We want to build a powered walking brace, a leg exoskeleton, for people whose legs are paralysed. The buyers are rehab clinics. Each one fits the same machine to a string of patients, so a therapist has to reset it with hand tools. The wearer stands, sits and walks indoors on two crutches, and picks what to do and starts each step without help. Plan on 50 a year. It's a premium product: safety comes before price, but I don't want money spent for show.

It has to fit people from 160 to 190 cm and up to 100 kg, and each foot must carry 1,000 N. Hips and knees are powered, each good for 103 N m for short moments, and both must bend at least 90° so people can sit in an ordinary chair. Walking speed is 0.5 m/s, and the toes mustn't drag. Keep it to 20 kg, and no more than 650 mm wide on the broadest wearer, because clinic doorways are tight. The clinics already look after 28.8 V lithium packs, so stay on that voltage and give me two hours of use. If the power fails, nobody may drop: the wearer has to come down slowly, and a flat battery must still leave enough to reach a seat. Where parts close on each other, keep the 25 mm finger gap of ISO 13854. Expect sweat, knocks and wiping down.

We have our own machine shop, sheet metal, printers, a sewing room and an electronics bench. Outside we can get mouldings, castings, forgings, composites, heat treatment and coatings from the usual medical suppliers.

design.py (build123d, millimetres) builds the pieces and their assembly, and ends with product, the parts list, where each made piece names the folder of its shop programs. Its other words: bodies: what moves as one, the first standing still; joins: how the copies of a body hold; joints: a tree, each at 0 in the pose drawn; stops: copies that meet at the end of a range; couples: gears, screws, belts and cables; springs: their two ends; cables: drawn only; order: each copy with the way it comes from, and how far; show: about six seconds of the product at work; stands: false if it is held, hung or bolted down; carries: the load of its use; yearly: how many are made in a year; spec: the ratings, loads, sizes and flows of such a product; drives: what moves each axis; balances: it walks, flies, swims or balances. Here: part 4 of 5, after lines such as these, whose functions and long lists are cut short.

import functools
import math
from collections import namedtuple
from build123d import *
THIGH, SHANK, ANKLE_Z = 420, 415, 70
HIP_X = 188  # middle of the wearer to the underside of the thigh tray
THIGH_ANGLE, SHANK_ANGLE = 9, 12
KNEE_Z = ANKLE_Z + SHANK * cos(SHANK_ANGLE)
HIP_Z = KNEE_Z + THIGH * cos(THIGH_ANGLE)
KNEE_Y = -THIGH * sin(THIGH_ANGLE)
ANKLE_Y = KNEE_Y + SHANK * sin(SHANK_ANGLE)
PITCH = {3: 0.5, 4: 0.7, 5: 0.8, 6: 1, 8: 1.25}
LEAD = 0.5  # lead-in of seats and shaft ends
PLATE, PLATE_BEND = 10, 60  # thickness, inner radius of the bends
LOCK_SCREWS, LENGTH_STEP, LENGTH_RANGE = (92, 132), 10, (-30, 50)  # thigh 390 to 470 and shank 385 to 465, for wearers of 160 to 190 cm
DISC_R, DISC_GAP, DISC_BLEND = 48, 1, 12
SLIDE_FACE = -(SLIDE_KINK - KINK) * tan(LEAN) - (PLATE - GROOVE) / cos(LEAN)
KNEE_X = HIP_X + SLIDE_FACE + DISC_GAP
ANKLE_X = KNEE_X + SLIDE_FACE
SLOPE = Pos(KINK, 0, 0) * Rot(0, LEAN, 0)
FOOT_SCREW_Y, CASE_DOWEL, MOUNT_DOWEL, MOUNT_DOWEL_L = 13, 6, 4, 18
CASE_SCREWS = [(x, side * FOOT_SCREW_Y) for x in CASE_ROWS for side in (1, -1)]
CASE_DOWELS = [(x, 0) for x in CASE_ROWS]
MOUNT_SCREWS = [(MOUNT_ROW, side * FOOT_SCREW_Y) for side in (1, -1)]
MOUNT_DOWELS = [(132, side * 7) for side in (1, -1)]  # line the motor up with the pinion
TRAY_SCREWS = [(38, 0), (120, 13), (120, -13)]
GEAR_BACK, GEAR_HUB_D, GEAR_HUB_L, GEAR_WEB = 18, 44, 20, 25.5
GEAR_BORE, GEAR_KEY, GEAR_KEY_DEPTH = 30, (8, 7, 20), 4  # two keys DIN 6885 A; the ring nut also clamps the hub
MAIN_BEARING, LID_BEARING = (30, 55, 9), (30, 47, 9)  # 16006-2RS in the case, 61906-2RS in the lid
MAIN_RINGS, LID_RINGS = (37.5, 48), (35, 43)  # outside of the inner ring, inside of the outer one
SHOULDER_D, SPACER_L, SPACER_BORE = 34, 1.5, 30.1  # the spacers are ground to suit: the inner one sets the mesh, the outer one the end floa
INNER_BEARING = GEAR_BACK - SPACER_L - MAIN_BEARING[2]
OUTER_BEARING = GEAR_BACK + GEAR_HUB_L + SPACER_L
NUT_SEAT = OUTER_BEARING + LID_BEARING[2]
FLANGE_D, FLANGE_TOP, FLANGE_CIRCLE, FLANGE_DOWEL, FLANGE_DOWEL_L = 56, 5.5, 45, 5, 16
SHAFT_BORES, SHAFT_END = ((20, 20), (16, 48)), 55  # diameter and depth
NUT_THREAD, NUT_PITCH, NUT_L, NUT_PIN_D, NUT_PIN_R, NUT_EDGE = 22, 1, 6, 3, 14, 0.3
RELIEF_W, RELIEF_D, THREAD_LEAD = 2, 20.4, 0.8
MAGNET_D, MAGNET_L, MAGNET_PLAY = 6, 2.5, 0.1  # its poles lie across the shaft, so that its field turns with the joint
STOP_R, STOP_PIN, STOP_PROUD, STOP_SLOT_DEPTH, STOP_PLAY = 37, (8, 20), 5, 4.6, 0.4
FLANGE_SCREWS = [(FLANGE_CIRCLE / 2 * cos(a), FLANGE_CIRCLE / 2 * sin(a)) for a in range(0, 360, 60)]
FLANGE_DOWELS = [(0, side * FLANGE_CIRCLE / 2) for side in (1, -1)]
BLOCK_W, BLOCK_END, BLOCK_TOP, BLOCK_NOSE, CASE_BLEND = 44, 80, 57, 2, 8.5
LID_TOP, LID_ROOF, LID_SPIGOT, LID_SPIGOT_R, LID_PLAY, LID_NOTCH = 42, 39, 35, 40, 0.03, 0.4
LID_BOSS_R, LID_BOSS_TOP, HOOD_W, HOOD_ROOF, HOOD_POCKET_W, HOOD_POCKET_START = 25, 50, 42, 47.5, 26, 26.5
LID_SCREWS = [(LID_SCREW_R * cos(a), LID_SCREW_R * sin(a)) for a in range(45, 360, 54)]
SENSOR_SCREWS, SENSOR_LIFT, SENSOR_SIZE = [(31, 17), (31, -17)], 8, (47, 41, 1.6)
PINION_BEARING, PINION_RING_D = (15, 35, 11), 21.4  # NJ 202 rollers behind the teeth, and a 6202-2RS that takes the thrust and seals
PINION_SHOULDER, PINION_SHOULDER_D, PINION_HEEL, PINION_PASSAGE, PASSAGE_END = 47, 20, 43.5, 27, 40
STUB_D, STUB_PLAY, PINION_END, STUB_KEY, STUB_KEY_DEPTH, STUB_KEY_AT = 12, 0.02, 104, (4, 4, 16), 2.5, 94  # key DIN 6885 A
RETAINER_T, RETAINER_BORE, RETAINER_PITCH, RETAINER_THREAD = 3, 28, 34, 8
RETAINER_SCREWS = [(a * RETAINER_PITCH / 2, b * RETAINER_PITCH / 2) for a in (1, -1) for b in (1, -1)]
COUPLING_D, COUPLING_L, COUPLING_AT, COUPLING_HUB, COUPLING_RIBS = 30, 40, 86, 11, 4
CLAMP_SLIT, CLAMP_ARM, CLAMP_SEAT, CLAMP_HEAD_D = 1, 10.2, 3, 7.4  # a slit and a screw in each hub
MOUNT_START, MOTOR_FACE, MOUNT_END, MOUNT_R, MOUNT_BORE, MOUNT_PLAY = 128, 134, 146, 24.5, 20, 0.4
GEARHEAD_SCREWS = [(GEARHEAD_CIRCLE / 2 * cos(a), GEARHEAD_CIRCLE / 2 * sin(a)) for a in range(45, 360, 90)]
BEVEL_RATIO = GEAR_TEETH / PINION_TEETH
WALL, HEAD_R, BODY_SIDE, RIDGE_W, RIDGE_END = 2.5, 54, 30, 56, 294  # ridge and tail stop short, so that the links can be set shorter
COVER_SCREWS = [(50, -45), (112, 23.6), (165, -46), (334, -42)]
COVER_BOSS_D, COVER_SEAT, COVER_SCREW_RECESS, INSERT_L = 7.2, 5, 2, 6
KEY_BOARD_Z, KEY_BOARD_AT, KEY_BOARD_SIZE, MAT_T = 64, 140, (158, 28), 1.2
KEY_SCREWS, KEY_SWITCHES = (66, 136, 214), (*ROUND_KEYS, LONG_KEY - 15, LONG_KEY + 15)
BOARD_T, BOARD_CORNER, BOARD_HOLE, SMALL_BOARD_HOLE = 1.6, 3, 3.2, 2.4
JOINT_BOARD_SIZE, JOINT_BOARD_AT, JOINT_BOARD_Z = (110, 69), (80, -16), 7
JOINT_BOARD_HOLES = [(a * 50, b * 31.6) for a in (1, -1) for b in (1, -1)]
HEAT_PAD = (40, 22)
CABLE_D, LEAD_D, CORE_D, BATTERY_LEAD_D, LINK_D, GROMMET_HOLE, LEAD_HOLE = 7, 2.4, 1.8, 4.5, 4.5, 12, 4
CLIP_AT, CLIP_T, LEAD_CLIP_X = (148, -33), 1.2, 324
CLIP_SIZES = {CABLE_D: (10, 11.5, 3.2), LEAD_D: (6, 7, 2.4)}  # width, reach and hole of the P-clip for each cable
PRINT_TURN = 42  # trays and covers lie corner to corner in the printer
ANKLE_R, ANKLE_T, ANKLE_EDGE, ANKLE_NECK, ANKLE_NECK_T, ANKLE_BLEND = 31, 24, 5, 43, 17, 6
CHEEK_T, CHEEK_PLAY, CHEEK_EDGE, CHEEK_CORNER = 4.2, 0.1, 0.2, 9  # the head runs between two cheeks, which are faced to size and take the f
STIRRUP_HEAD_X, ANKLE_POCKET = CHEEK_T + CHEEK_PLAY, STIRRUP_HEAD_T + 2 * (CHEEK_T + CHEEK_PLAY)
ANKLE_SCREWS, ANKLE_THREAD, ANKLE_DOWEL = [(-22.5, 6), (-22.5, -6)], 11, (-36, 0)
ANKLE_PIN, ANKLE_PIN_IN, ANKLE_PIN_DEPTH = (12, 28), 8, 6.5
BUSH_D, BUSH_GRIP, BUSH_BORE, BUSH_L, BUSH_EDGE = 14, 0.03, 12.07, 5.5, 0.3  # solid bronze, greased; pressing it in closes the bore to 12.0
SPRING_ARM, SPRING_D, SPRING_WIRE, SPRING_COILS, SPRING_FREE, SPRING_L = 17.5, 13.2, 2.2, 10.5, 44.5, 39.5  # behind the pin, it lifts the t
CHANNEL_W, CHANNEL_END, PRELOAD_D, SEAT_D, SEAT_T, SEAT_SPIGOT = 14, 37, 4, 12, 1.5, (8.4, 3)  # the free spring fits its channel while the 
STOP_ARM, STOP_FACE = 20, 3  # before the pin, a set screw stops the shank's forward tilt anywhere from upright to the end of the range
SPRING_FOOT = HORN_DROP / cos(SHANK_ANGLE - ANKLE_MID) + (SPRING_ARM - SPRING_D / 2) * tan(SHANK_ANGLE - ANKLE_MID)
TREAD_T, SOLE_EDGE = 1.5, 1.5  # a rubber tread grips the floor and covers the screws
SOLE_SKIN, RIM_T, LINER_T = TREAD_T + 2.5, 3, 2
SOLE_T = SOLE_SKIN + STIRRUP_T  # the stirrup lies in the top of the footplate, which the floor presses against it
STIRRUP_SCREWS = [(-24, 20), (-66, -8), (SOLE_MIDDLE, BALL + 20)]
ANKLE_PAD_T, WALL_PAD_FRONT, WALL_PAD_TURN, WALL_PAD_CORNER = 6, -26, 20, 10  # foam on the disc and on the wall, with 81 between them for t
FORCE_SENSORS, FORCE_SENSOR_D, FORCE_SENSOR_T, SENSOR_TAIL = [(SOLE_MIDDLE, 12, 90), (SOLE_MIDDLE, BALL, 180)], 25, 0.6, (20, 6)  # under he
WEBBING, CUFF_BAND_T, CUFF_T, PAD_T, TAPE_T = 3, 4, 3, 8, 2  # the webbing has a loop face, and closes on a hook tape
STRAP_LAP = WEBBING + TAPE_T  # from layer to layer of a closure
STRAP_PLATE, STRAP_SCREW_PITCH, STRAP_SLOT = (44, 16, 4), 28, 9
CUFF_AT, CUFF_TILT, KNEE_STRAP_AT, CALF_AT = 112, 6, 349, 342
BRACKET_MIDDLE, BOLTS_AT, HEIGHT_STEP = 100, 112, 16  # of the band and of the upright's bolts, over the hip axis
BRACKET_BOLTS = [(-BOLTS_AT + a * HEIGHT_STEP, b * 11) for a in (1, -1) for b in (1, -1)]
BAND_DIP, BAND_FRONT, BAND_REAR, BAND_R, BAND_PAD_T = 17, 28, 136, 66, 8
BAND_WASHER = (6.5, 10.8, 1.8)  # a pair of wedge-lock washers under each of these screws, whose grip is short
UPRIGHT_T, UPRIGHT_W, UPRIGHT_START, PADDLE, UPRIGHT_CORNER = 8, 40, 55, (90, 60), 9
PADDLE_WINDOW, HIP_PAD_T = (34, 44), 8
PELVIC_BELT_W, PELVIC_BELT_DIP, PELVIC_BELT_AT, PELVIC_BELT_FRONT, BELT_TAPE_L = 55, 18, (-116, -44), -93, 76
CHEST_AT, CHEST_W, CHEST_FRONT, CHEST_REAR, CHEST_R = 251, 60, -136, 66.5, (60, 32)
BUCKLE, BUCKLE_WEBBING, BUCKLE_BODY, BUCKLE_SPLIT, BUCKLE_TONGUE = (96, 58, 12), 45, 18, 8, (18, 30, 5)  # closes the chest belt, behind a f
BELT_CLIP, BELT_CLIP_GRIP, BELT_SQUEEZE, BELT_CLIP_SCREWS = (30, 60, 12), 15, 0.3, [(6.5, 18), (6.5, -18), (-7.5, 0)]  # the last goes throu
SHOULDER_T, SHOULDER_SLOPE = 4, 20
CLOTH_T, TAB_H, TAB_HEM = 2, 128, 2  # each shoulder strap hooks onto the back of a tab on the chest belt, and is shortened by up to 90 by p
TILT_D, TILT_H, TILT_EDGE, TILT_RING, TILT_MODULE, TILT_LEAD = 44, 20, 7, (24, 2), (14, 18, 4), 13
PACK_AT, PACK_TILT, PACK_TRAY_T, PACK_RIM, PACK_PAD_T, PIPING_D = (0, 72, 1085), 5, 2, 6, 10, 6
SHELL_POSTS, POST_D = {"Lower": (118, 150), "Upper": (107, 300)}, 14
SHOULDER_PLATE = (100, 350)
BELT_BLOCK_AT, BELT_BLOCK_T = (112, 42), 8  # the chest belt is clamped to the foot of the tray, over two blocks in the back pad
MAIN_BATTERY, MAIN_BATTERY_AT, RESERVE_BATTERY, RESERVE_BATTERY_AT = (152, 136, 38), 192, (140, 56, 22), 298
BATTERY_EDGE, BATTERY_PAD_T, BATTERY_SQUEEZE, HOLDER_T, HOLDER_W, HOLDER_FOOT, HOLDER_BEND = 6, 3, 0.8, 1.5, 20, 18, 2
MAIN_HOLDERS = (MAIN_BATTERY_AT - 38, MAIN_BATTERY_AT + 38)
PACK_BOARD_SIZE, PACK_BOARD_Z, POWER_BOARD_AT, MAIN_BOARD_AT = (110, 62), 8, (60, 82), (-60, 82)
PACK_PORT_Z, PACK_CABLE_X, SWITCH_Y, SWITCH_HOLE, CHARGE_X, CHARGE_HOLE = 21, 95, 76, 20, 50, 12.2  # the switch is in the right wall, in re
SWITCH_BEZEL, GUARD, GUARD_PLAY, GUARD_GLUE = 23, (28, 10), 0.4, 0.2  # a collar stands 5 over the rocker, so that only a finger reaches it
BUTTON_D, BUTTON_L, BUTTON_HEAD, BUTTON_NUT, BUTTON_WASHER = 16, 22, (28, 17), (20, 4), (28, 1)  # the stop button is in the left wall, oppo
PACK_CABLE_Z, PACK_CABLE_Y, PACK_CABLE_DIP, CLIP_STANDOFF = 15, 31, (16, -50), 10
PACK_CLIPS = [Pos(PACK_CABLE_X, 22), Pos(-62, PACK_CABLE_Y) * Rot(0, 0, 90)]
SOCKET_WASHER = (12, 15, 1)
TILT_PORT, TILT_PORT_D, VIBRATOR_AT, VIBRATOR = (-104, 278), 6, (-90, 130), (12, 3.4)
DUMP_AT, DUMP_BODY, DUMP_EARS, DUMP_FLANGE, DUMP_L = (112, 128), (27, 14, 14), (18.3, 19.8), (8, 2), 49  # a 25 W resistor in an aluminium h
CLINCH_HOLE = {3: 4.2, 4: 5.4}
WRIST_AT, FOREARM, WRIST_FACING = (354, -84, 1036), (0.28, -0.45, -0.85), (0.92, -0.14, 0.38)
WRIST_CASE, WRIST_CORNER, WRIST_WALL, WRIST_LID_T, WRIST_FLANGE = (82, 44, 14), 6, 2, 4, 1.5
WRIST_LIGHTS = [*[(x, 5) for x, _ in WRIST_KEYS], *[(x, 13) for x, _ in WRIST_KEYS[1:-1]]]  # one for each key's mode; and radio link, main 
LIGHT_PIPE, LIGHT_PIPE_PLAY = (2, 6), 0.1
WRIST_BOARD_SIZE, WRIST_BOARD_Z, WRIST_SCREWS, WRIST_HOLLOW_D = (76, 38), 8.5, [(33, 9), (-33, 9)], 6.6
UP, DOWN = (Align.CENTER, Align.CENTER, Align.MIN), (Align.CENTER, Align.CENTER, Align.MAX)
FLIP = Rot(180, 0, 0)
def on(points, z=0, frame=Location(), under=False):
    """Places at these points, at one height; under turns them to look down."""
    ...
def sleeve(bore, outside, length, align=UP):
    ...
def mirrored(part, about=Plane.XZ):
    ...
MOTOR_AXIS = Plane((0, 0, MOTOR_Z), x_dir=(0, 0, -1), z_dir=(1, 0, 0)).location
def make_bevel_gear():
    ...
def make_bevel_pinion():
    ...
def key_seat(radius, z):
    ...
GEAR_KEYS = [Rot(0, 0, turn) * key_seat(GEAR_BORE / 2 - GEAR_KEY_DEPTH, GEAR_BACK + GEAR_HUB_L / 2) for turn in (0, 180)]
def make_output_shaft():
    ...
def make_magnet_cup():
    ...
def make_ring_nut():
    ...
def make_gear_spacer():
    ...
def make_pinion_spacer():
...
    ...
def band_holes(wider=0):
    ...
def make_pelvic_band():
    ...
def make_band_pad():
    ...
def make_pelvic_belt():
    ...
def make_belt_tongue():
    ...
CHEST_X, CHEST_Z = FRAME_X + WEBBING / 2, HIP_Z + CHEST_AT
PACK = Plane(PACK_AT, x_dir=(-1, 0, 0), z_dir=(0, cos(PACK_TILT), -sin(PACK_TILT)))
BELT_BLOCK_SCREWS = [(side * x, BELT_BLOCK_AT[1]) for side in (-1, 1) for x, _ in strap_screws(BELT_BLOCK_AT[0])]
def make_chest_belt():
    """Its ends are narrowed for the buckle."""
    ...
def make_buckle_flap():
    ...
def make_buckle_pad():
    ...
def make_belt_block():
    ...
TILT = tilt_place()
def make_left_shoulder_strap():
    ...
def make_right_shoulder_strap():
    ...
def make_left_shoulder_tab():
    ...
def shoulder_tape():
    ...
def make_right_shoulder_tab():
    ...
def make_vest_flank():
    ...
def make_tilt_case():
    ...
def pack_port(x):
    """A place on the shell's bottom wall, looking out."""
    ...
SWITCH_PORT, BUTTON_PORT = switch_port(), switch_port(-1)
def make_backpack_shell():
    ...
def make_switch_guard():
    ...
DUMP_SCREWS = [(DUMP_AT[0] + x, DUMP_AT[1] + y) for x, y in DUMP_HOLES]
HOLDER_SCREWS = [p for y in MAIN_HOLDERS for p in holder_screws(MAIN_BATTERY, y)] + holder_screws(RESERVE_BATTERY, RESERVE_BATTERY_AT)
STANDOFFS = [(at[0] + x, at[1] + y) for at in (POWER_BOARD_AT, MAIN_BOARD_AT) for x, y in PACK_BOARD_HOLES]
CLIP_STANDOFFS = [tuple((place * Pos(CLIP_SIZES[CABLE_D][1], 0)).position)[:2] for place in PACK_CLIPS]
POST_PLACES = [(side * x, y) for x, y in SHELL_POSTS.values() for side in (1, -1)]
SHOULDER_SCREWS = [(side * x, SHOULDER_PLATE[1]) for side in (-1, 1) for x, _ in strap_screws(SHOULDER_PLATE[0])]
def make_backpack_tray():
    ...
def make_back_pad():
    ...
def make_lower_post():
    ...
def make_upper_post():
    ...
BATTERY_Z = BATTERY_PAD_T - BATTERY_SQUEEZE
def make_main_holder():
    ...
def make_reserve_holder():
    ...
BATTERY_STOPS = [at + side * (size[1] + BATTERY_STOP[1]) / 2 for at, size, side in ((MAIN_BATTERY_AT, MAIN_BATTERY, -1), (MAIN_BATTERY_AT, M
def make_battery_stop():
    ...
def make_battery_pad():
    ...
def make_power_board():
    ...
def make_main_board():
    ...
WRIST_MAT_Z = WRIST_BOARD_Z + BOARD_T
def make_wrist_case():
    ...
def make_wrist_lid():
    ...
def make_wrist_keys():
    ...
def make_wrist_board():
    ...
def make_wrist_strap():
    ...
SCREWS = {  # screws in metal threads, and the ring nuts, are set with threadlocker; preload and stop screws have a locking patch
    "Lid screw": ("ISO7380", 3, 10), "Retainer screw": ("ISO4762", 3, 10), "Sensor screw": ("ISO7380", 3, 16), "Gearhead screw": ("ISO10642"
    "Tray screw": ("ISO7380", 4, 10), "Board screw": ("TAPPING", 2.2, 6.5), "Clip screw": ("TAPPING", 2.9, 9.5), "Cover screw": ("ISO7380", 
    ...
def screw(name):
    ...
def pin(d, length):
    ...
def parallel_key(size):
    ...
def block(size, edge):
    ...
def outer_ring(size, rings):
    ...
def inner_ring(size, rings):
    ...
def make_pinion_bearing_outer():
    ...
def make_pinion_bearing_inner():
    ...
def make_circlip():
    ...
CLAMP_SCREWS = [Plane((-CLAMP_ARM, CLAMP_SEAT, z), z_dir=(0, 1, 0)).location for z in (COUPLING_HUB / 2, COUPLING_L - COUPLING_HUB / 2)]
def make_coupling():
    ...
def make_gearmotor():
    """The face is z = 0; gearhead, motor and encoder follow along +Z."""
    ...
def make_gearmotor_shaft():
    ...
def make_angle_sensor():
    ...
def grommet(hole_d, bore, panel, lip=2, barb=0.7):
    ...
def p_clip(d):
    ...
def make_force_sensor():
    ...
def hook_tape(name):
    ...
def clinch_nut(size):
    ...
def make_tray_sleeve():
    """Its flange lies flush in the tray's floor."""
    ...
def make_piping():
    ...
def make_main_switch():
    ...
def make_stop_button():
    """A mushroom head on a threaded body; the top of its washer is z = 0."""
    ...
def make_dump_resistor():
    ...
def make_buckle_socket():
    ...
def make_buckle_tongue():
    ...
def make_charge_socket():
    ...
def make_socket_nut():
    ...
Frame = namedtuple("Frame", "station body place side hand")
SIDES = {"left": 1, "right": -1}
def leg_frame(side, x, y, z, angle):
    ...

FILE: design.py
def moved(frames, place, station=None):
    """These frames, shifted by a place or by a function of the frame."""
    return [f._replace(place=f.place * (place(f) if callable(place) else place), station=f"{f.station} {station}" if station else f.station) for f in frames]


THIGHS = [Frame(f"{n} hip", f"{n} thigh", leg_frame(s, HIP_X, 0, HIP_Z, -THIGH_ANGLE), s, s) for n, s in SIDES.items()]
SHANKS = [Frame(f"{n} knee", f"{n} shank", leg_frame(s, KNEE_X, KNEE_Y, KNEE_Z, SHANK_ANGLE), s, -s) for n, s in SIDES.items()]
UNITS = THIGHS + SHANKS
FLEXION = {f.station: THIGH_ANGLE + (SHANK_ANGLE if f in SHANKS else 0) for f in UNITS}
OUTPUTS = [f._replace(body=body) for f, body in zip(moved(UNITS, lambda f: Rot(0, 0, f.hand * FLEXION[f.station])), ["pelvis", "pelvis", *[f.body for f in THIGHS]])]
HIPS = OUTPUTS[:2]
MOTORS = moved(UNITS, MOTOR_AXIS)
ROTORS = [f._replace(body=f"{f.station} rotor") for f in moved(MOTORS, lambda f: Rot(0, 0, f.hand * FLEXION[f.station] * BEVEL_RATIO))]
COUPLINGS = moved(ROTORS, lambda f: Pos(0, 0, COUPLING_AT) if f.hand > 0 else Pos(0, 0, COUPLING_AT + COUPLING_L) * FLIP)
HOUSINGS = moved(UNITS, lambda f: Rot(0, 0, -f.hand * PRINT_TURN))
BOARDS = moved(UNITS, lambda f: joint_board_place(f.hand))
CLIPS = moved(UNITS, lambda f: inlet_clip(f.hand)) + moved(THIGHS, lambda f: outlet_clip(f.hand))
LEAD_CLIPS = moved(SHANKS, lambda f: lead_clip(f.hand))
ANKLES = moved(SHANKS, ANKLE_FACE)
SPRINGS = moved(ANKLES, lambda f: Pos(SPRING_FOOT - SPRING_L, f.side * SPRING_ARM, ANKLE_POCKET / 2) * Rot(0, 90, 0))
FEET = [Frame(f"{n} knee", f"{n} foot", Pos(s * ANKLE_X, ANKLE_Y, 0), s, s) for n, s in SIDES.items()]
UPRIGHTS = moved(HIPS, Pos(0, 0, -DISC_GAP - PLATE - UPRIGHT_T))
BELT_CLIPS = [f for place in CLIP_PLACES for f in moved(UPRIGHTS, place)]
TRUNK = [Frame("trunk", "pelvis", Location(), 1, 1)]
BANDS = moved(TRUNK, Pos(0, 0, HIP_Z + BRACKET_MIDDLE) * Rot(-BAND_DIP, 0, 0))
BELTS = moved(TRUNK, Pos(0, PELVIC_BELT_AT[1], HIP_Z - PELVIC_BELT_AT[0]) * Rot(PELVIC_BELT_DIP, 0, 0))
TILTS = moved(TRUNK, TILT, "tilt")
PACKS = moved(TRUNK, PACK.location, "pack")
PACK_FLOORS = moved(PACKS, Pos(0, 0, PACK_TRAY_T))
FEED_CLIPS = [f for place in PACK_CLIPS for f in moved(PACKS, Pos(0, 0, CLIP_STANDOFF) * place)]
WRIST_X = Vector(WRIST_FACING).cross(Vector(FOREARM)).cross(Vector(WRIST_FACING))
WRISTS = moved(TRUNK, Plane(WRIST_AT, x_dir=WRIST_X, z_dir=WRIST_FACING).location, "wrist")

# Straps lie between a link's inner face and a strap plate.
CUFF_SEATS = moved(THIGHS, Pos(CUFF_AT, 0, -PLATE), "cuff")
KNEE_SEATS = moved(THIGHS, Pos(KNEE_STRAP_AT, 0, SLIDE_FACE - PLATE), "strap")
CALF_SEATS = moved(SHANKS, Pos(CALF_AT, 0, SLIDE_FACE - PLATE), "cuff")
BELT_SEATS = moved(HIPS, lambda f: Pos(PELVIC_BELT_AT[0], f.hand * PELVIC_BELT_AT[1], -DISC_GAP - PLATE), "belt")
SHOULDER_SEATS = [f for n, s in SIDES.items() for f in moved(PACKS, Pos(-s * SHOULDER_PLATE[0], SHOULDER_PLATE[1], 0), n)]
BLOCK_SEATS = [f for n, s in SIDES.items() for f in moved(PACKS, Pos(-s * BELT_BLOCK_AT[0], BELT_BLOCK_AT[1], -BELT_BLOCK_T), f"{n} foot")]
CUFF_PLATES = moved(CUFF_SEATS + CALF_SEATS, Pos(0, 0, -CUFF_BAND_T - WEBBING) * FLIP) + moved(BLOCK_SEATS, Pos(0, 0, -WEBBING) * FLIP)
STRAP_PLATES = moved(KNEE_SEATS + BELT_SEATS, Pos(0, 0, -WEBBING) * FLIP) + moved(TILTS, Pos(0, 0, -SHOULDER_T) * FLIP)
HARNESS_PLATES = moved(SHOULDER_SEATS, Pos(0, 0, -SHOULDER_T) * FLIP)
BUCKLES = moved(TRUNK, Plane((0, CHEST_FRONT + WEBBING / 2, CHEST_Z), x_dir=(1, 0, 0), z_dir=(0, 1, 0)).location)


def round_the_leg(seats, tilt=0):
    return moved(seats, lambda f: Plane((0, 0, 0), x_dir=(0, f.side, 0), z_dir=(f.side, 0, 0)).location * Rot(0, f.side * tilt, 0))


def flat_pair(frames, thickness, turn=FLIP):
    """A flat piece, turned over for the right side."""
    return moved(frames, lambda f: Location() if f.side > 0 else Pos(0, 0, thickness) * turn)


def each(frames, places):
    """A copy at each of these places in each frame; the places may be a function of the frame."""
    return [f._replace(place=f.place * place) for f in frames for place in (places(f) if callable(places) else places)]


def heights(*zs):
    return [Pos(0, 0, z) for z in zs]


def cover_screws(z):
    return lambda f: [Pos(x, f.hand * y, floor_z(x) + z) * FLIP for x, y in COVER_SCREWS]


def clip_screws(clips, d):
    return each(clips, on([(CLIP_SIZES[d][1], 0)], 2 * CLIP_T))


ROLLER_BEARINGS, PINION_BEARINGS = heights(PINION_SHOULDER), heights(BLOCK_END - PINION_BEARING[2])
CUFFS, KNEE_STRAPS, CALVES = round_the_leg(CUFF_SEATS, CUFF_TILT), round_the_leg(KNEE_SEATS, CUFF_TILT), round_the_leg(CALF_SEATS)
PLATE_SCREWS = on(strap_screws(0), STRAP_PLATE[2])
BAND_SEATS = [hip._replace(place=f.place) for f in each(BANDS, band_holes()) for hip in HIPS if hip.side * f.place.position.X > 0]
POSTS = {name: each(PACK_FLOORS, on([(x, y), (-x, y)])) for name, (x, y) in SHELL_POSTS.items()}

COPIES = {
    "Left hip bracket": HIPS[:1], "Right hip bracket": HIPS[1:], "Pelvic band": BANDS, "Band pad": BANDS, "Trunk upright": UPRIGHTS,
    "Frame bolt": each(HIPS, on(BRACKET_BOLTS, BLOCK_FACE)), "Hip pad": flat_pair(moved(UPRIGHTS, Pos(0, 0, -HIP_PAD_T)), HIP_PAD_T),
    "Band washer": BAND_SEATS, "Band screw": each(BAND_SEATS, heights(BAND_WASHER[2])),
    "Belt tape": moved(BELTS, Pos(0, PELVIC_BELT_FRONT + STRAP_LAP / 2, 0)),
    "Vest flank": each(PACKS, [Pos(0, 0, -CLOTH_T), Rot(0, 180, 0)]),
    "Pelvic belt": BELTS, "Belt tongue": moved(BELTS, Rot(0, 180, 0)), "Chest belt": moved(TRUNK, Pos(0, 0, CHEST_Z)), "Belt block": BLOCK_SEATS,
    "Buckle socket": BUCKLES, "Buckle tongue": BUCKLES, "Buckle flap": each(BUCKLES, heights(-WEBBING - CLOTH_T)), "Buckle pad": each(BUCKLES, heights(BUCKLE[2])),
    "Belt clip": BELT_CLIPS, "Belt clip screw": each(BELT_CLIPS, on(BELT_CLIP_SCREWS, BELT_CLIP[2])),
    "Left shoulder strap": TRUNK, "Right shoulder strap": TRUNK, "Left shoulder tab": TRUNK, "Right shoulder tab": TRUNK, "Left shoulder tape": TRUNK, "Right shoulder tape": TRUNK,
    "Tilt case": TILTS, "Tilt sensor": moved(TILTS, Pos(0, 0, TILT_H - 2 * WALL - TILT_MODULE[2])),
    "Backpack tray": PACKS, "Backpack shell": PACK_FLOORS, "Piping": PACK_FLOORS, "Back pad": moved(PACKS, Pos(0, 0, -PACK_PAD_T)),
    "Lower post": POSTS["Lower"], "Upper post": POSTS["Upper"], "Post screw": each(PACKS, on(POST_PLACES, under=True)),
    "Large insert": each(PACK_FLOORS, on(POST_PLACES, under=True)) + each(TILTS, on(strap_screws(0), under=True)),
    "Clinch nut": each(PACK_FLOORS, on(SHOULDER_SCREWS + BELT_BLOCK_SCREWS)), "Standoff": each(PACKS, on(STANDOFFS)), "Holder nut": each(PACKS, on(HOLDER_SCREWS + DUMP_SCREWS, under=True)),
    "Clip standoff": each(PACKS, on(CLIP_STANDOFFS)), "Pack clip screw": clip_screws(FEED_CLIPS, CABLE_D),
    "Power board": each(PACKS, on([POWER_BOARD_AT], PACK_BOARD_Z)), "Main board": each(PACKS, on([MAIN_BOARD_AT], PACK_BOARD_Z)),
    "Pack board screw": each(PACKS, on(STANDOFFS, PACK_BOARD_Z + BOARD_T)),
    "Battery pad": PACK_FLOORS, "Battery stop": each(PACK_FLOORS, on([(0, y) for y in BATTERY_STOPS], BATTERY_PAD_T)),
    "Main battery": each(PACK_FLOORS, on([(0, MAIN_BATTERY_AT)], BATTERY_Z)), "Reserve battery": each(PACK_FLOORS, on([(0, RESERVE_BATTERY_AT)], BATTERY_Z)),
    "Main holder": each(PACK_FLOORS, on([(0, y) for y in MAIN_HOLDERS])), "Reserve holder": each(PACK_FLOORS, on([(0, RESERVE_BATTERY_AT)])),
    "Holder screw": each(PACK_FLOORS, on(HOLDER_SCREWS, HOLDER_T)), "Vibrator": each(PACK_FLOORS, on([VIBRATOR_AT])), "Lead grommet": each(PACK_FLOORS, on([TILT_PORT])),
    "Dump resistor": each(PACK_FLOORS, on([DUMP_AT])), "Resistor screw": each(PACK_FLOORS, on(DUMP_SCREWS, DUMP_FLANGE[1])),
    "Button washer": moved(PACK_FLOORS, BUTTON_PORT), "Stop button": moved(PACK_FLOORS, BUTTON_PORT * Pos(0, 0, BUTTON_WASHER[1])), "Button nut": moved(PACK_FLOORS, BUTTON_PORT * Pos(0, 0, -WALL)),
    "Main switch": moved(PACK_FLOORS, SWITCH_PORT), "Switch guard": moved(PACK_FLOORS, SWITCH_PORT * Pos(0, 0, GUARD_GLUE)), "Socket washer": moved(PACK_FLOORS, pack_port(CHARGE_X)),
    "Charge socket": moved(PACK_FLOORS, pack_port(CHARGE_X) * Pos(0, 0, SOCKET_WASHER[2])), "Socket nut": moved(PACK_FLOORS, pack_port(CHARGE_X) * Pos(0, 0, -WALL)),
    "Wrist case": WRISTS, "Wrist lid": WRISTS, "Wrist keys": moved(WRISTS, Pos(0, 0, WRIST_MAT_Z)), "Wrist board": moved(WRISTS, Pos(0, 0, WRIST_BOARD_Z)),
    "Wrist screw": each(WRISTS, on(WRIST_SCREWS, WRIST_WALL + 1, under=True)), "Wrist strap": moved(WRISTS, Plane.YZ.location), "Wrist tape": moved(WRISTS, Plane.YZ.location),
    "Light pipe": each(WRISTS, on(WRIST_LIGHTS, WRIST_CASE[2] + WRIST_LID_T)),

    "Output shaft": OUTPUTS, "Bevel gear": OUTPUTS, "Gear key": each(OUTPUTS, GEAR_KEYS),
    "Gear spacer": each(OUTPUTS, heights(GEAR_BACK - SPACER_L, GEAR_BACK + GEAR_HUB_L)), "Main bearing inner": each(OUTPUTS, heights(INNER_BEARING)),
    "Lid bearing inner": each(OUTPUTS, heights(OUTER_BEARING)),
    "Ring nut": each(OUTPUTS, heights(NUT_SEAT)), "Magnet cup": each(OUTPUTS, heights(SHAFT_END)), "Sensor magnet": each(OUTPUTS, heights(SHAFT_END - MAGNET_L)),
    "Flange screw": each(OUTPUTS, on(FLANGE_SCREWS, -DISC_GAP - PLATE, under=True)), "Flange dowel": each(OUTPUTS, on(FLANGE_DOWELS, -DISC_GAP - PLATE)),

    "Bevel pinion": ROTORS, "Pinion bearing inner": each(ROTORS, PINION_BEARINGS), "Pinion spacer": each(ROTORS, heights(PINION_SHOULDER + PINION_BEARING[2])),
    "Roller bearing inner": each(ROTORS, ROLLER_BEARINGS), "Roller bearing outer": each(MOTORS, ROLLER_BEARINGS), "Ring spacer": each(MOTORS, heights(PINION_SHOULDER + PINION_BEARING[2])),
    "Circlip": each(ROTORS, heights(BLOCK_END)), "Pinion key": moved(ROTORS, key_seat(STUB_D / 2 - STUB_KEY_DEPTH, STUB_KEY_AT)),
    "Coupling": COUPLINGS, "Coupling screw": each(COUPLINGS, CLAMP_SCREWS), "Gearmotor shaft": each(ROTORS, heights(MOTOR_FACE)),

    "Gear case": UNITS, "Gear lid": UNITS, "Lid screw": each(UNITS, on(LID_SCREWS, LID_TOP)), "Main bearing outer": each(UNITS, heights(INNER_BEARING)),
    "Lid bearing outer": each(UNITS, heights(OUTER_BEARING)),
    "Stop pin": each(UNITS, on([(STOP_R, 0)], -STOP_PROUD)), "Pinion bearing outer": each(MOTORS, PINION_BEARINGS),
    "Pinion retainer": each(MOTORS, heights(BLOCK_END)), "Retainer screw": each(MOTORS, on(RETAINER_SCREWS, BLOCK_END + RETAINER_T)),
    "Sensor spacer": each(UNITS, on(SENSOR_SCREWS, LID_BOSS_TOP)), "Angle sensor": each(UNITS, heights(LID_BOSS_TOP + SENSOR_LIFT)),
    "Sensor screw": each(UNITS, on(SENSOR_SCREWS, LID_BOSS_TOP + SENSOR_LIFT + SENSOR_SIZE[2])),
    "Motor mount": each(MOTORS, heights(MOUNT_START)), "Gearmotor": each(MOTORS, heights(MOTOR_FACE)), "Gearhead screw": each(MOTORS, on(GEARHEAD_SCREWS, MOUNT_START, under=True)),
    "Link bar": UNITS, "Bar screw": each(UNITS, on(CASE_SCREWS + MOUNT_SCREWS, -PLATE, under=True)), "Case dowel": each(UNITS, on(CASE_DOWELS, -PLATE)),
    "Mount dowel": each(UNITS, on(MOUNT_DOWELS, -PLATE)),
    "Left thigh tray": HOUSINGS[:1], "Right thigh tray": HOUSINGS[1:2], "Left shank tray": HOUSINGS[2:3], "Right shank tray": HOUSINGS[3:],
    "Tray sleeve": each(UNITS, on(TRAY_SCREWS, 0, SLOPE)), "Tray screw": each(UNITS, on(TRAY_SCREWS, WALL, SLOPE)), "Heat pad": each(UNITS, on([(JOINT_BOARD_AT[0], 0)], 0, SLOPE)),
    "Joint board": BOARDS, "Board screw": each(BOARDS, on(JOINT_BOARD_HOLES, BOARD_T)), "Cable clip": CLIPS + FEED_CLIPS, "Clip screw": clip_screws(CLIPS, CABLE_D),
    "Lead clip": LEAD_CLIPS, "Lead clip screw": clip_screws(LEAD_CLIPS, LEAD_D),
    "Grommet": each(UNITS, lambda f: [wall_port(x, z, f.hand * y) for x, z, y in (THIGH_PORTS if f in THIGHS else SHANK_PORTS)]) + each(PACK_FLOORS, [pack_port(s * PACK_CABLE_X) for s in (-1, 1)]),
    "Cover A": [f for f in HOUSINGS if f.hand > 0], "Cover B": [f for f in HOUSINGS if f.hand < 0],
    "Cover insert": each(UNITS, cover_screws(COVER_SEAT)), "Cover screw": each(UNITS, cover_screws(COVER_SCREW_RECESS)),
    "Key mat": each(UNITS, heights(MAT_Z)), "Key board": each(UNITS, on([(KEY_BOARD_AT, 0)], KEY_BOARD_Z)),
    "Key board screw": each(UNITS, on([(x, 0) for x in KEY_SCREWS], KEY_BOARD_Z, under=True)),
    "Left thigh slide": THIGHS[:1], "Right thigh slide": THIGHS[1:], "Shank slide": SHANKS,
    "Lock screw": each(UNITS, on([(x, 0) for x in LOCK_SCREWS], SLIDE_BACK, SLOPE, under=True)),

    "Cuff band": CUFFS, "Thigh cuff": CUFFS, "Cuff pad": CUFFS, "Cuff tape": CUFFS, "Thigh strap": CUFFS, "Knee strap": KNEE_STRAPS, "Knee pad": KNEE_STRAPS, "Knee tape": KNEE_STRAPS,
    "Calf band": CALVES, "Left calf shell": CALVES[:1], "Right calf shell": CALVES[1:], "Left calf pad": CALVES[:1], "Right calf pad": CALVES[1:], "Calf tape": CALVES, "Ankle strap": CALVES,
    "Plate pad": each(CUFF_PLATES + STRAP_PLATES + HARNESS_PLATES, heights(STRAP_PLATE[2])), "Disc pad": moved(THIGHS, Pos(THIGH, 0, SLIDE_FACE - PLATE - PAD_T)),
    "Strap plate": CUFF_PLATES + STRAP_PLATES + HARNESS_PLATES,
    "Cuff screw": each(CUFF_PLATES, PLATE_SCREWS), "Strap screw": each(STRAP_PLATES, PLATE_SCREWS), "Harness screw": each(HARNESS_PLATES, PLATE_SCREWS),

    "Left ankle housing": ANKLES[:1], "Right ankle housing": ANKLES[1:], "Ankle pin": each(ANKLES, heights(-ANKLE_PIN_IN)), "Ankle screw": each(ANKLES, on(ANKLE_SCREWS, -PLATE, under=True)),
    "Ankle dowel": each(ANKLES, on([ANKLE_DOWEL], -PLATE)), "Ankle cheek": each(ANKLES, heights(0, ANKLE_POCKET - CHEEK_T)),
    "Stop screw": moved(ANKLES, lambda f: neck_hole(-f.side * STOP_ARM) * Pos(0, 0, STOP_FACE + SCREWS["Stop screw"][2] - ANKLE_NECK)),
    "Ankle spring": SPRINGS, "Spring seat": each(SPRINGS, heights(-SEAT_T)), "Preload screw": moved(SPRINGS, Pos(0, 0, -SEAT_T - SCREWS["Preload screw"][2]) * FLIP),
    "Left stirrup": FEET[:1], "Right stirrup": FEET[1:], "Left footplate": FEET[:1], "Right footplate": FEET[1:],
    "Ankle bush": moved(FEET, lambda f: Pos(f.side * (ANKLE_POCKET + BUSH_L) / 2, 0, ANKLE_Z) * Rot(0, -90 * f.side, 0)), "Ankle pad": each(ANKLES, heights(-PLATE - ANKLE_PAD_T)),
    "Sole screw": each(FEET, lambda f: on([(f.side * x, y) for x, y in STIRRUP_SCREWS], TREAD_T, under=True)),
    "Force sensor": each(FEET, lambda f: [Pos(f.side * x, y, SOLE_T) * Rot(0, 0, 90 + f.side * (turn - 90)) for x, y, turn in FORCE_SENSORS]),
    "Foot liner": flat_pair(moved(FEET, Pos(0, 0, SOLE_T)), LINER_T, Rot(0, 180, 0)), "Foot tread": flat_pair(FEET, TREAD_T, Rot(0, 180, 0)),
    "Wall pad": flat_pair(moved(FEET, Pos(0, 0, WALL_PAD_Z)), 0, Rot(0, 180, 0)),
}


def copies(name, part):
    """The piece at each place that it has."""
    return [f.place * part for f in COPIES[name]]


def named(name, station=None):
    """The names of a piece's copies, or of those at one station."""
    return [f"{name}-{k}" for k, f in enumerate(COPIES[name], 1) if station in (None, f.station)]


def point(frame, *xyz):
    return [round(v, 3) for v in (frame.place * Pos(*xyz)).position]


def way(frame, *xyz):
    return [round(v, 6) for v in (frame.place * Pos(*xyz)).position - frame.place.position]


if __name__ == "__main__":
    assembly = Compound(children=[
        *copies("Left hip bracket", make_left_hip_bracket()),  # Left hip bracket
        *copies("Right hip bracket", make_right_hip_bracket()),  # Right hip bracket
        *copies("Pelvic band", make_pelvic_band()),  # Pelvic band
        *copies("Band pad", make_band_pad()),  # Band pad
        *copies("Trunk upright", make_trunk_upright()),  # Trunk upright
        *copies("Frame bolt", screw("Frame bolt")),  # Frame bolt
        *copies("Band washer", sleeve(*BAND_WASHER)),  # Band washer
        *copies("Band screw", screw("Band screw")),  # Band screw
        *copies("Hip pad", make_hip_pad()),  # Hip pad
        *copies("Pelvic belt", make_pelvic_belt()),  # Pelvic belt
        *copies("Belt tongue", make_belt_tongue()),  # Belt tongue
        *copies("Chest belt", make_chest_belt()),  # Chest belt
        *copies("Buckle socket", make_buckle_socket()),  # Buckle socket
        *copies("Buckle tongue", make_buckle_tongue()),  # Buckle tongue
        *copies("Buckle flap", make_buckle_flap()),  # Buckle flap
        *copies("Buckle pad", make_buckle_pad()),  # Buckle pad
        *copies("Belt block", make_belt_block()),  # Belt block
        *copies("Belt tape", hook_tape("Belt tape")),  # Belt tape
        *copies("Belt clip", make_belt_clip()),  # Belt clip
        *copies("Belt clip screw", screw("Belt clip screw")),  # Belt clip screw
        *copies("Left shoulder strap", make_left_shoulder_strap()),  # Left shoulder strap
        *copies("Right shoulder strap", make_right_shoulder_strap()),  # Right shoulder strap
        *copies("Left shoulder tab", make_left_shoulder_tab()),  # Left shoulder tab
        *copies("Right shoulder tab", make_right_shoulder_tab()),  # Right shoulder tab
        *copies("Left shoulder tape", shoulder_tape()),  # Left shoulder tape
        *copies("Right shoulder tape", mirrored(shoulder_tape(), Plane.YZ)),  # Right shoulder tape
        *copies("Vest flank", make_vest_flank()),  # Vest flank
        *copies("Tilt case", make_tilt_case()),  # Tilt case
        *copies("Tilt sensor", block(TILT_MODULE, LEAD)),  # Tilt sensor
        *copies("Backpack tray", make_backpack_tray()),  # Backpack tray
        *copies("Backpack shell", make_backpack_shell()),  # Backpack shell
        *copies("Piping", make_piping()),  # Piping
        *copies("Back pad", make_back_pad()),  # Back pad
        *copies("Lower post", make_lower_post()),  # Lower post
        *copies("Upper post", make_upper_post()),  # Upper post
        *copies("Post screw", screw("Post screw")),  # Post screw
        *copies("Large insert", sleeve(4, 5, INSERT_L + 2, DOWN)),  # Large insert
        *copies("Clinch nut", clinch_nut(4)),  # Clinch nut
        *copies("Standoff", sleeve(3, CLINCH_HOLE[3], PACK_BOARD_Z)),  # Standoff
        *copies("Holder nut", clinch_nut(3)),  # Holder nut
        *copies("Clip standoff", sleeve(3, CLINCH_HOLE[3], CLIP_STANDOFF)),  # Clip standoff
        *copies("Pack clip screw", screw("Pack clip screw")),  # Pack clip screw
        *copies("Power board", make_power_board()),  # Power board
        *copies("Main board", make_main_board()),  # Main board
        *copies("Pack board screw", screw("Pack board screw")),  # Pack board screw
        *copies("Battery pad", make_battery_pad()),  # Battery pad
        *copies("Battery stop", make_battery_stop()),  # Battery stop
        *copies("Main battery", block(MAIN_BATTERY, BATTERY_EDGE)),  # Main battery
        *copies("Reserve battery", block(RESERVE_BATTERY, BATTERY_EDGE)),  # Reserve battery
        *copies("Main holder", make_main_holder()),  # Main holder
        *copies("Reserve holder", make_reserve_holder()),  # Reserve holder
        *copies("Holder screw", screw("Holder screw")),  # Holder screw
        *copies("Vibrator", sleeve(0, *VIBRATOR)),  # Vibrator
        *copies("Lead grommet", grommet(TILT_PORT_D, LEAD_HOLE, PACK_TRAY_T)),  # Lead grommet
        *copies("Dump resistor", make_dump_resistor()),  # Dump resistor
        *copies("Resistor screw", screw("Resistor screw")),  # Resistor screw
        *copies("Main switch", make_main_switch()),  # Main switch
        *copies("Switch guard", make_switch_guard()),  # Switch guard
        *copies("Button washer", sleeve(BUTTON_D, *BUTTON_WASHER)),  # Button washer
        *copies("Stop button", make_stop_button()),  # Stop button
        *copies("Button nut", sleeve(BUTTON_D, *BUTTON_NUT, DOWN)),  # Button nut
        *copies("Socket washer", sleeve(*SOCKET_WASHER)),  # Socket washer
        *copies("Charge socket", make_charge_socket()),  # Charge socket
        *copies("Socket nut", make_socket_nut()),  # Socket nut
        *copies("Wrist case", make_wrist_case()),  # Wrist case
        *copies("Wrist lid", make_wrist_lid()),  # Wrist lid
        *copies("Light pipe", sleeve(0, *LIGHT_PIPE, DOWN)),  # Light pipe
        *copies("Wrist keys", make_wrist_keys()),  # Wrist keys
        *copies("Wrist board", make_wrist_board()),  # Wrist board
        *copies("Wrist screw", screw("Wrist screw")),  # Wrist screw
        *copies("Wrist strap", make_wrist_strap()),  # Wrist strap
        *copies("Wrist tape", hook_tape("Wrist tape")),  # Wrist tape
        *copies("Output shaft", make_output_shaft()),  # Output shaft

        *copies("Bevel gear", make_bevel_gear()),  # Bevel gear
        *copies("Gear key", parallel_key(GEAR_KEY)),  # Gear key
        *copies("Gear spacer", make_gear_spacer()),  # Gear spacer
        *copies("Main bearing inner", inner_ring(MAIN_BEARING, MAIN_RINGS)),  # Main bearing inner
        *copies("Lid bearing inner", inner_ring(LID_BEARING, LID_RINGS)),  # Lid bearing inner
        *copies("Ring nut", make_ring_nut()),  # Ring nut
        *copies("Magnet cup", make_magnet_cup()),  # Magnet cup
        *copies("Sensor magnet", sleeve(0, MAGNET_D, MAGNET_L)),  # Sensor magnet
        *copies("Flange screw", screw("Flange screw")),  # Flange screw
        *copies("Flange dowel", pin(FLANGE_DOWEL, FLANGE_DOWEL_L)),  # Flange dowel
        *copies("Bevel pinion", make_bevel_pinion()),  # Bevel pinion
        *copies("Pinion bearing inner", make_pinion_bearing_inner()),  # Pinion bearing inner
        *copies("Pinion spacer", make_pinion_spacer()),  # Pinion spacer
        *copies("Ring spacer", make_ring_spacer()),  # Ring spacer
        *copies("Roller bearing inner", make_pinion_bearing_inner()),  # Roller bearing inner
        *copies("Roller bearing outer", make_pinion_bearing_outer()),  # Roller bearing outer
        *copies("Circlip", make_circlip()),  # Circlip
        *copies("Pinion key", parallel_key(STUB_KEY)),  # Pinion key
        *copies("Coupling", make_coupling()),  # Coupling
        *copies("Coupling screw", screw("Coupling screw")),  # Coupling screw
        *copies("Gearmotor shaft", make_gearmotor_shaft()),  # Gearmotor shaft
        *copies("Gear case", make_gear_case()),  # Gear case
        *copies("Gear lid", make_gear_lid()),  # Gear lid
        *copies("Lid screw", screw("Lid screw")),  # Lid screw
        *copies("Main bearing outer", outer_ring(MAIN_BEARING, MAIN_RINGS)),  # Main bearing outer
        *copies("Lid bearing outer", outer_ring(LID_BEARING, LID_RINGS)),  # Lid bearing outer
        *copies("Stop pin", pin(*STOP_PIN)),  # Stop pin
        *copies("Pinion bearing outer", make_pinion_bearing_outer()),  # Pinion bearing outer
        *copies("Pinion retainer", make_pinion_retainer()),  # Pinion retainer
        *copies("Retainer screw", screw("Retainer screw")),  # Retainer screw
        *copies("Sensor spacer", sleeve(BOARD_HOLE, 6, SENSOR_LIFT)),  # Sensor spacer
        *copies("Angle sensor", make_angle_sensor()),  # Angle sensor
        *copies("Sensor screw", screw("Sensor screw")),  # Sensor screw
        *copies("Motor mount", make_motor_mount()),  # Motor mount
        *copies("Gearmotor", make_gearmotor()),  # Gearmotor
        *copies("Gearhead screw", screw("Gearhead screw")),  # Gearhead screw
        *copies("Link bar", make_link_bar()),  # Link bar
        *copies("Bar screw", screw("Bar screw")),  # Bar screw
        *copies("Case dowel", pin(CASE_DOWEL, 2 * PLATE)),  # Case dowel
        *copies("Mount dowel", pin(MOUNT_DOWEL, MOUNT_DOWEL_L)),  # Mount dowel
        *copies("Left thigh tray", make_left_thigh_tray()),  # Left thigh tray
        *copies("Right thigh tray", make_right_thigh_tray()),  # Right thigh tray
        *copies("Left shank tray", make_left_shank_tray()),  # Left shank tray
        *copies("Right shank tray", make_right_shank_tray()),  # Right shank tray
        *copies("Tray sleeve", make_tray_sleeve()),  # Tray sleeve
        *copies("Tray screw", screw("Tray screw")),  # Tray screw
        *copies("Heat pad", block((*HEAT_PAD, JOINT_BOARD_Z), LEAD)),  # Heat pad
        *copies("Joint board", make_joint_board()),  # Joint board
        *copies("Board screw", screw("Board screw")),  # Board screw
        *copies("Cable clip", p_clip(CABLE_D)),  # Cable clip
        *copies("Clip screw", screw("Clip screw")),  # Clip screw
        *copies("Lead clip", p_clip(LEAD_D)),  # Lead clip
        *copies("Lead clip screw", screw("Lead clip screw")),  # Lead clip screw
        *copies("Grommet", grommet(GROMMET_HOLE, CABLE_D + 1, WALL)),  # Grommet
        *copies("Cover A", make_cover_a()),  # Cover A
        *copies("Cover B", make_cover_b()),  # Cover B
        *copies("Cover insert", sleeve(3, 4, INSERT_L, DOWN)),  # Cover insert
        *copies("Cover screw", screw("Cover screw")),  # Cover screw
        *copies("Key mat", make_key_mat()),  # Key mat
        *copies("Key board", make_key_board()),  # Key board
        *copies("Key board screw", screw("Key board screw")),  # Key board screw
        *copies("Left thigh slide", make_left_thigh_slide()),  # Left thigh slide
        *copies("Right thigh slide", make_right_thigh_slide()),  # Right thigh slide
        *copies("Shank slide", make_shank_slide()),  # Shank slide
        *copies("Lock screw", screw("Lock screw")),  # Lock screw
        *copies("Cuff band", make_cuff_band()),  # Cuff band
        *copies("Thigh cuff", make_thigh_cuff()),  # Thigh cuff
        *copies("Cuff pad", make_cuff_pad()),  # Cuff pad
        *copies("Cuff tape", hook_tape("Cuff tape")),  # Cuff tape
        *copies("Thigh strap", make_thigh_strap()),  # Thigh strap
        *copies("Knee strap", make_knee_strap()),  # Knee strap
        *copies("Knee pad", make_knee_pad()),  # Knee pad
        *copies("Disc pad", make_disc_pad()),  # Disc pad
        *copies("Knee tape", hook_tape("Knee tape")),  # Knee tape
        *copies("Calf band", make_calf_band()),  # Calf band
        *copies("Left calf shell", make_left_calf_shell()),  # Left calf shell
        *copies("Right calf shell", make_right_calf_shell()),  # Right calf shell
        *copies("Left calf pad", make_left_calf_pad()),  # Left calf pad
        *copies("Right calf pad", make_right_calf_pad()),  # Right calf pad
        *copies("Calf tape", hook_tape("Calf tape")),  # Calf tape
        *copies("Ankle strap", make_ankle_strap()),  # Ankle strap
        *copies("Strap plate", make_strap_plate()),  # Strap plate
        *copies("Plate pad", make_plate_pad()),  # Plate pad
        *copies("Cuff screw", screw("Cuff screw")),  # Cuff screw
        *copies("Strap screw", screw("Strap screw")),  # Strap screw
        *copies("Harness screw", screw("Harness screw")),  # Harness screw
        *copies("Left ankle housing", make_left_ankle_housing()),  # Left ankle housing
        *copies("Right ankle housing", make_right_ankle_housing()),  # Right ankle housing
        *copies("Ankle cheek", make_ankle_cheek()),  # Ankle cheek
        *copies("Ankle dowel", pin(CASE_DOWEL, 2 * PLATE)),  # Ankle dowel
        *copies("Ankle pin", pin(*ANKLE_PIN)),  # Ankle pin
        *copies("Ankle screw", screw("Ankle screw")),  # Ankle screw
        *copies("Ankle spring", make_ankle_spring()),  # Ankle spring
        *copies("Spring seat", make_spring_seat()),  # Spring seat
        *copies("Preload screw", screw("Preload screw")),  # Preload screw
        *copies("Stop screw", screw("Stop screw")),  # Stop screw
        *copies("Left stirrup", make_left_stirrup()),  # Left stirrup
        *copies("Right stirrup", make_right_stirrup()),  # Right stirrup
        *copies("Left footplate", make_left_footplate()),  # Left footplate
        *copies("Right footplate", make_right_footplate()),  # Right footplate
        *copies("Ankle bush", make_ankle_bush()),  # Ankle bush
        *copies("Sole screw", screw("Sole screw")),  # Sole screw
        *copies("Force sensor", make_force_sensor()),  # Force sensor
        *copies("Foot liner", make_foot_liner()),  # Foot liner
        *copies("Foot tread", make_foot_tread()),  # Foot tread
        *copies("Wall pad", make_wall_pad()),  # Wall pad
        *copies("Ankle pad", make_ankle_pad()),  # Ankle pad
    ])


# ================================================================ pieces
GREEN, GREY, DARK = "#8fbf4f", "#6e6f72", "#1c1c1e"
FRAME_ALLOY, SHEET_ALLOY = "aluminium 7075-T6", "aluminium 5052-H32"
MADE = [
    (FRAME_ALLOY, "aluminium", ["Gear case", "Gear lid", "Motor mount", "Magnet cup", "Ring spacer"]),
    (FRAME_ALLOY, f"{GREY} paint", ["Link bar", "Left thigh slide", "Right thigh slide", "Shank slide", "Left hip bracket", "Right hip bracket", "Left ankle housing",
                                    "Right ankle housing", "Cuff band", "Calf band"]),
    ("aluminium 6061-T6", f"{GREY} paint", ["Pelvic band"]),
    ("aluminium 6061-T6", f"{GREEN} paint", ["Trunk upright"]),
    ("aluminium 6061-T6", "black anodised aluminium", ["Strap plate", "Pinion retainer"]),
    (SHEET_ALLOY, f"{GREEN} paint", ["Backpack tray"]),
    (SHEET_ALLOY, "aluminium", ["Main holder", "Reserve holder"]),
    ("case-hardening steel 16MnCr5", "steel", ["Bevel gear", "Bevel pinion"]),
    ("alloy steel 42CrMo4", "blackened steel", ["Output shaft", "Ring nut"]),
    ("steel C45", "blackened steel", ["Gear spacer", "Pinion spacer", "Spring seat"]),
    ("stainless steel 420", "stainless steel", ["Left stirrup", "Right stirrup"]),
    ("spring steel", "zinc steel", ["Ankle spring"]),
    ("phosphor bronze", "bronze", ["Ankle bush"]),
    ("PA12", f"{GREEN} paint", ["Left thigh tray", "Right thigh tray", "Left shank tray", "Right shank tray", "Wrist lid"]),
    ("PA12", f"{GREY} paint", ["Cover A", "Cover B", "Left footplate", "Right footplate", "Belt clip", "Tilt case", "Wrist case", "Switch guard"]),
    ("PA12", "white plastic", ["Lower post", "Upper post", "Belt block"]),
    ("ABS", f"{GREY} plastic", ["Backpack shell", "Thigh cuff", "Left calf shell", "Right calf shell"]),
    ("acetal (POM)", "black plastic", ["Ankle cheek"]),
    ("rubber", "black rubber", ["Foot tread"]),
    ("silicone", f"{GREEN} plastic", ["Key mat"]),
    ("silicone", f"{DARK} plastic", ["Wrist keys"]),
    ("foam", f"{GREY} fabric", ["Band pad", "Hip pad", "Cuff pad", "Left calf pad", "Right calf pad", "Plate pad", "Back pad", "Battery pad", "Battery stop", "Foot liner",
                                "Disc pad", "Ankle pad", "Wall pad", "Buckle pad"]),
    ("foam", f"{DARK} fabric", ["Knee pad"]),
    ("fabric", f"{GREY} fabric", ["Chest belt", "Left shoulder strap", "Right shoulder strap", "Left shoulder tab", "Right shoulder tab", "Vest flank", "Buckle flap"]),
    ("fabric", f"{DARK} fabric", ["Pelvic belt", "Belt tongue", "Thigh strap", "Knee strap", "Ankle strap", "Wrist strap"]),
    ("FR4", "green plastic", ["Joint board", "Key board", "Power board", "Main board", "Wrist board"]),
]


def thread(male, d, pitch, start, end):
    return {"male": male, "d": d, "pitch": pitch, "from": list(start), "to": list(end)}


def bought(name, material, finish, grams, **more):
    return {"bought": name, "material": material, "finish": finish, "grams": grams, **more}


MAIN_BEARING_NAME = "deep groove ball bearing 16006-2RS, 30 x 55 x 9, static 7.35 kN"
TAPE_GRAMS = 0.0004  # a square millimetre
LID_BEARING_NAME = "deep groove ball bearing 61906-2RS, 30 x 47 x 9, static 5 kN"
ROLLER_BEARING_NAME = "cylindrical roller bearing NJ 202, 15 x 35 x 11, static 10.2 kN"
GEARMOTOR_NAME = "DC planetary gear motor 24 V 150 W, 40 mm, gearhead 42 mm 66:1, encoder 500 counts"
BUCKLE_NAME = "quick-release safety buckle for 45 mm webbing, aluminium, two catches, self-locking adjuster at each end, 9 kN"
SOCKET_NAME = "DC barrel socket, panel 5.5 x 2.5, M12, 48 V 5 A"
BUTTON_NAME = "emergency stop button, panel M16, red head 28 on a yellow washer, latching, turn to release, two opening contacts, IP65"
PIECES = {name: {"folder": name.lower().replace(" ", "_"), "material": material, "finish": finish} for material, finish, names in MADE for name in names}
PIECES["Output shaft"]["threads"] = [thread(True, NUT_THREAD, NUT_PITCH, (0, 0, NUT_SEAT - LEAD + RELIEF_W), (0, 0, SHAFT_END))]
PIECES["Ring nut"]["threads"] = [thread(False, NUT_THREAD, NUT_PITCH, (0, 0, 0), (0, 0, NUT_L))]
PIECES |= {name: {"bought": f"{standard} {'' if standard == 'TAPPING' else 'M'}{d}x{length}"} for name, (standard, d, length) in SCREWS.items()}
PIECES |= {
    "Flange dowel": {"bought": f"ISO2338 {FLANGE_DOWEL}x{FLANGE_DOWEL_L}"}, "Case dowel": {"bought": f"ISO2338 {CASE_DOWEL}x{2 * PLATE}"},
    "Mount dowel": {"bought": f"ISO2338 {MOUNT_DOWEL}x{MOUNT_DOWEL_L}"}, "Ankle dowel": {"bought": f"ISO2338 {CASE_DOWEL}x{2 * PLATE}"},
    "Cover insert": {"bought": "INSERT M3x6"}, "Large insert": {"bought": "INSERT M4x8"}, "Standoff": {"bought": "STANDOFF M3x8"}, "Clinch nut": {"bought": "CLINCH M4"},
    "Holder nut": {"bought": "CLINCH M3"}, "Clip standoff": {"bought": f"STANDOFF M3x{CLIP_STANDOFF}"},
    "Roller bearing inner": bought(ROLLER_BEARING_NAME, "bearing steel 100Cr6", "steel", 14), "Roller bearing outer": bought(ROLLER_BEARING_NAME, "bearing steel 100Cr6", "steel", 34),
    "Sensor magnet": bought("disc magnet 6 x 2.5, magnetised across, neodymium", "neodymium magnet", "nickel", 0.5),
    "Pinion bearing inner": {"bought": "BEARING 6202"}, "Pinion bearing outer": {"bought": "BEARING 6202"},
    "Main bearing inner": bought(MAIN_BEARING_NAME, "bearing steel 100Cr6", "steel", 28), "Main bearing outer": bought(MAIN_BEARING_NAME, "bearing steel 100Cr6", "steel", 57),
    "Lid bearing inner": bought(LID_BEARING_NAME, "bearing steel 100Cr6", "steel", 17), "Lid bearing outer": bought(LID_BEARING_NAME, "bearing steel 100Cr6", "steel", 32),
    "Gearmotor": bought(GEARMOTOR_NAME, "steel", "black paint", 930, threads=[thread(False, 4, PITCH[4], (x, y, 0), (x, y, 8)) for x, y in GEARHEAD_SCREWS]),
    "Gearmotor shaft": bought(GEARMOTOR_NAME, "steel", "steel", 40),
    "Coupling": bought("elastic shaft coupling 30 x 40, clamp hubs for M4 screws, bores 12 with keyway 4, 25 N m peak", "aluminium", "black anodised aluminium", 57,
                       threads=[thread(False, 4, PITCH[4], *[(place * Pos(0, 0, -z)).position for z in (CLAMP_SEAT + CLAMP_SLIT / 2, SCREWS["Coupling screw"][2] + 1)]) for place in CLAMP_SCREWS]),
    "Gear key": bought("parallel key DIN6885 A 8 x 7 x 20, steel C45", "steel C45", "steel", 8),
    "Pinion key": bought("parallel key DIN6885 A 4 x 4 x 16, steel C45", "steel C45", "steel", 2),
    "Circlip": bought("shaft circlip DIN 471 15 x 1, groove 14.3 x 1.1", "spring steel", "blackened spring steel", 0.7),
    "Stop pin": bought("hardened dowel pin 8 m6 x 20, steel, ISO 8734", "hardened shaft steel", "steel", 8),
    "Ankle pin": bought("hardened dowel pin 12 m6 x 28, steel, ISO 8734", "hardened shaft steel", "steel", 24),
    "Sensor spacer": bought("aluminium round spacer M3 x 8, plain, outside 6", "aluminium", "aluminium", 0.4),
    "Tray sleeve": bought("flanged sleeve for M4, compression limiter, aluminium, 4.5 x 6 x 2.5, flange 9 x 0.8", "aluminium", "aluminium", 0.16),
    "Band washer": bought("wedge lock washer pair M6, DIN 25201, steel, 6.5 x 10.8 x 1.8", "steel", "zinc steel", 0.7),
    "Angle sensor": bought("magnetic angle sensor module, absolute 14 bit, 5 V", "FR4", "blue plastic", 6),
    "Tilt sensor": bought("tilt sensor module with accelerometer and gyroscope, 5 V", "FR4", "blue plastic", 2),
    "Force sensor": bought("force sensor, resistive film, round 25 mm, 450 N, 5 V", "PET", "black plastic", 0.5),
    "Heat pad": bought("thermal gap pad 40 x 22 x 8, 3 W/mK", "silicone", "light blue plastic", 16),
    "Cable clip": bought("nylon P-clip 7 mm, 10 wide, black", "pa6", "black plastic", 0.7, flexible=True),
    "Lead clip": bought("nylon P-clip 2.4 mm, 6 wide, black", "pa6", "black plastic", 0.2, flexible=True),
    "Grommet": bought("push-in rubber grommet for a 12 mm hole, bore 8, 2.5 mm panel", "rubber", "black rubber", 1, flexible=True),
    "Lead grommet": bought("push-in rubber grommet for a 6 mm hole, bore 4, 2 mm panel", "rubber", "black rubber", 0.3, flexible=True),
    "Piping": bought("piping cord 6 mm", "fabric", f"{GREEN} fabric", 14),
    "Main battery": bought("lithium-ion battery pack 8S4P 28.8 V 10 Ah, with protection board, thermistor and 40 A fuse", "PVC", "blue plastic", 1550),
    "Reserve battery": bought("hard-case lithium-polymer battery pack 5S 18.5 V 2.6 Ah, with protection board, thermistor and 40 A fuse", "PVC", "black plastic", 330),
    "Main switch": bought("round rocker switch, hole 20, on-off, 10 A 250 V", "pa6", "black plastic", 5.7),
    "Charge socket": bought(SOCKET_NAME, "pa6, glass-filled", "black plastic", 2.6, threads=[thread(True, 12, 1, (0, 0, -14), (0, 0, 0))]),
    "Socket nut": bought(SOCKET_NAME, "brass, nickel-plated", "nickel", 2.1, threads=[thread(False, 12, 1, (0, 0, -4.3), (0, 0, 0))]),
    "Socket washer": bought("rubber sealing washer 12 x 15 x 1", "rubber", "black rubber", 0.1),
    "Stop button": bought(BUTTON_NAME, "pa6", "red plastic", 20, threads=[thread(True, BUTTON_D, 1, (0, 0, -BUTTON_L), (0, 0, 0))]),
    "Button nut": bought(BUTTON_NAME, "pa6", "black plastic", 0.6, threads=[thread(False, BUTTON_D, 1, (0, 0, -BUTTON_NUT[1]), (0, 0, 0))]),
    "Button washer": bought(BUTTON_NAME, "rubber", "yellow rubber", 0.5),
    "Vibrator": bought("coin vibration motor 12 x 3.4, 5 V 0.08 A", "steel", "steel", 1.7),
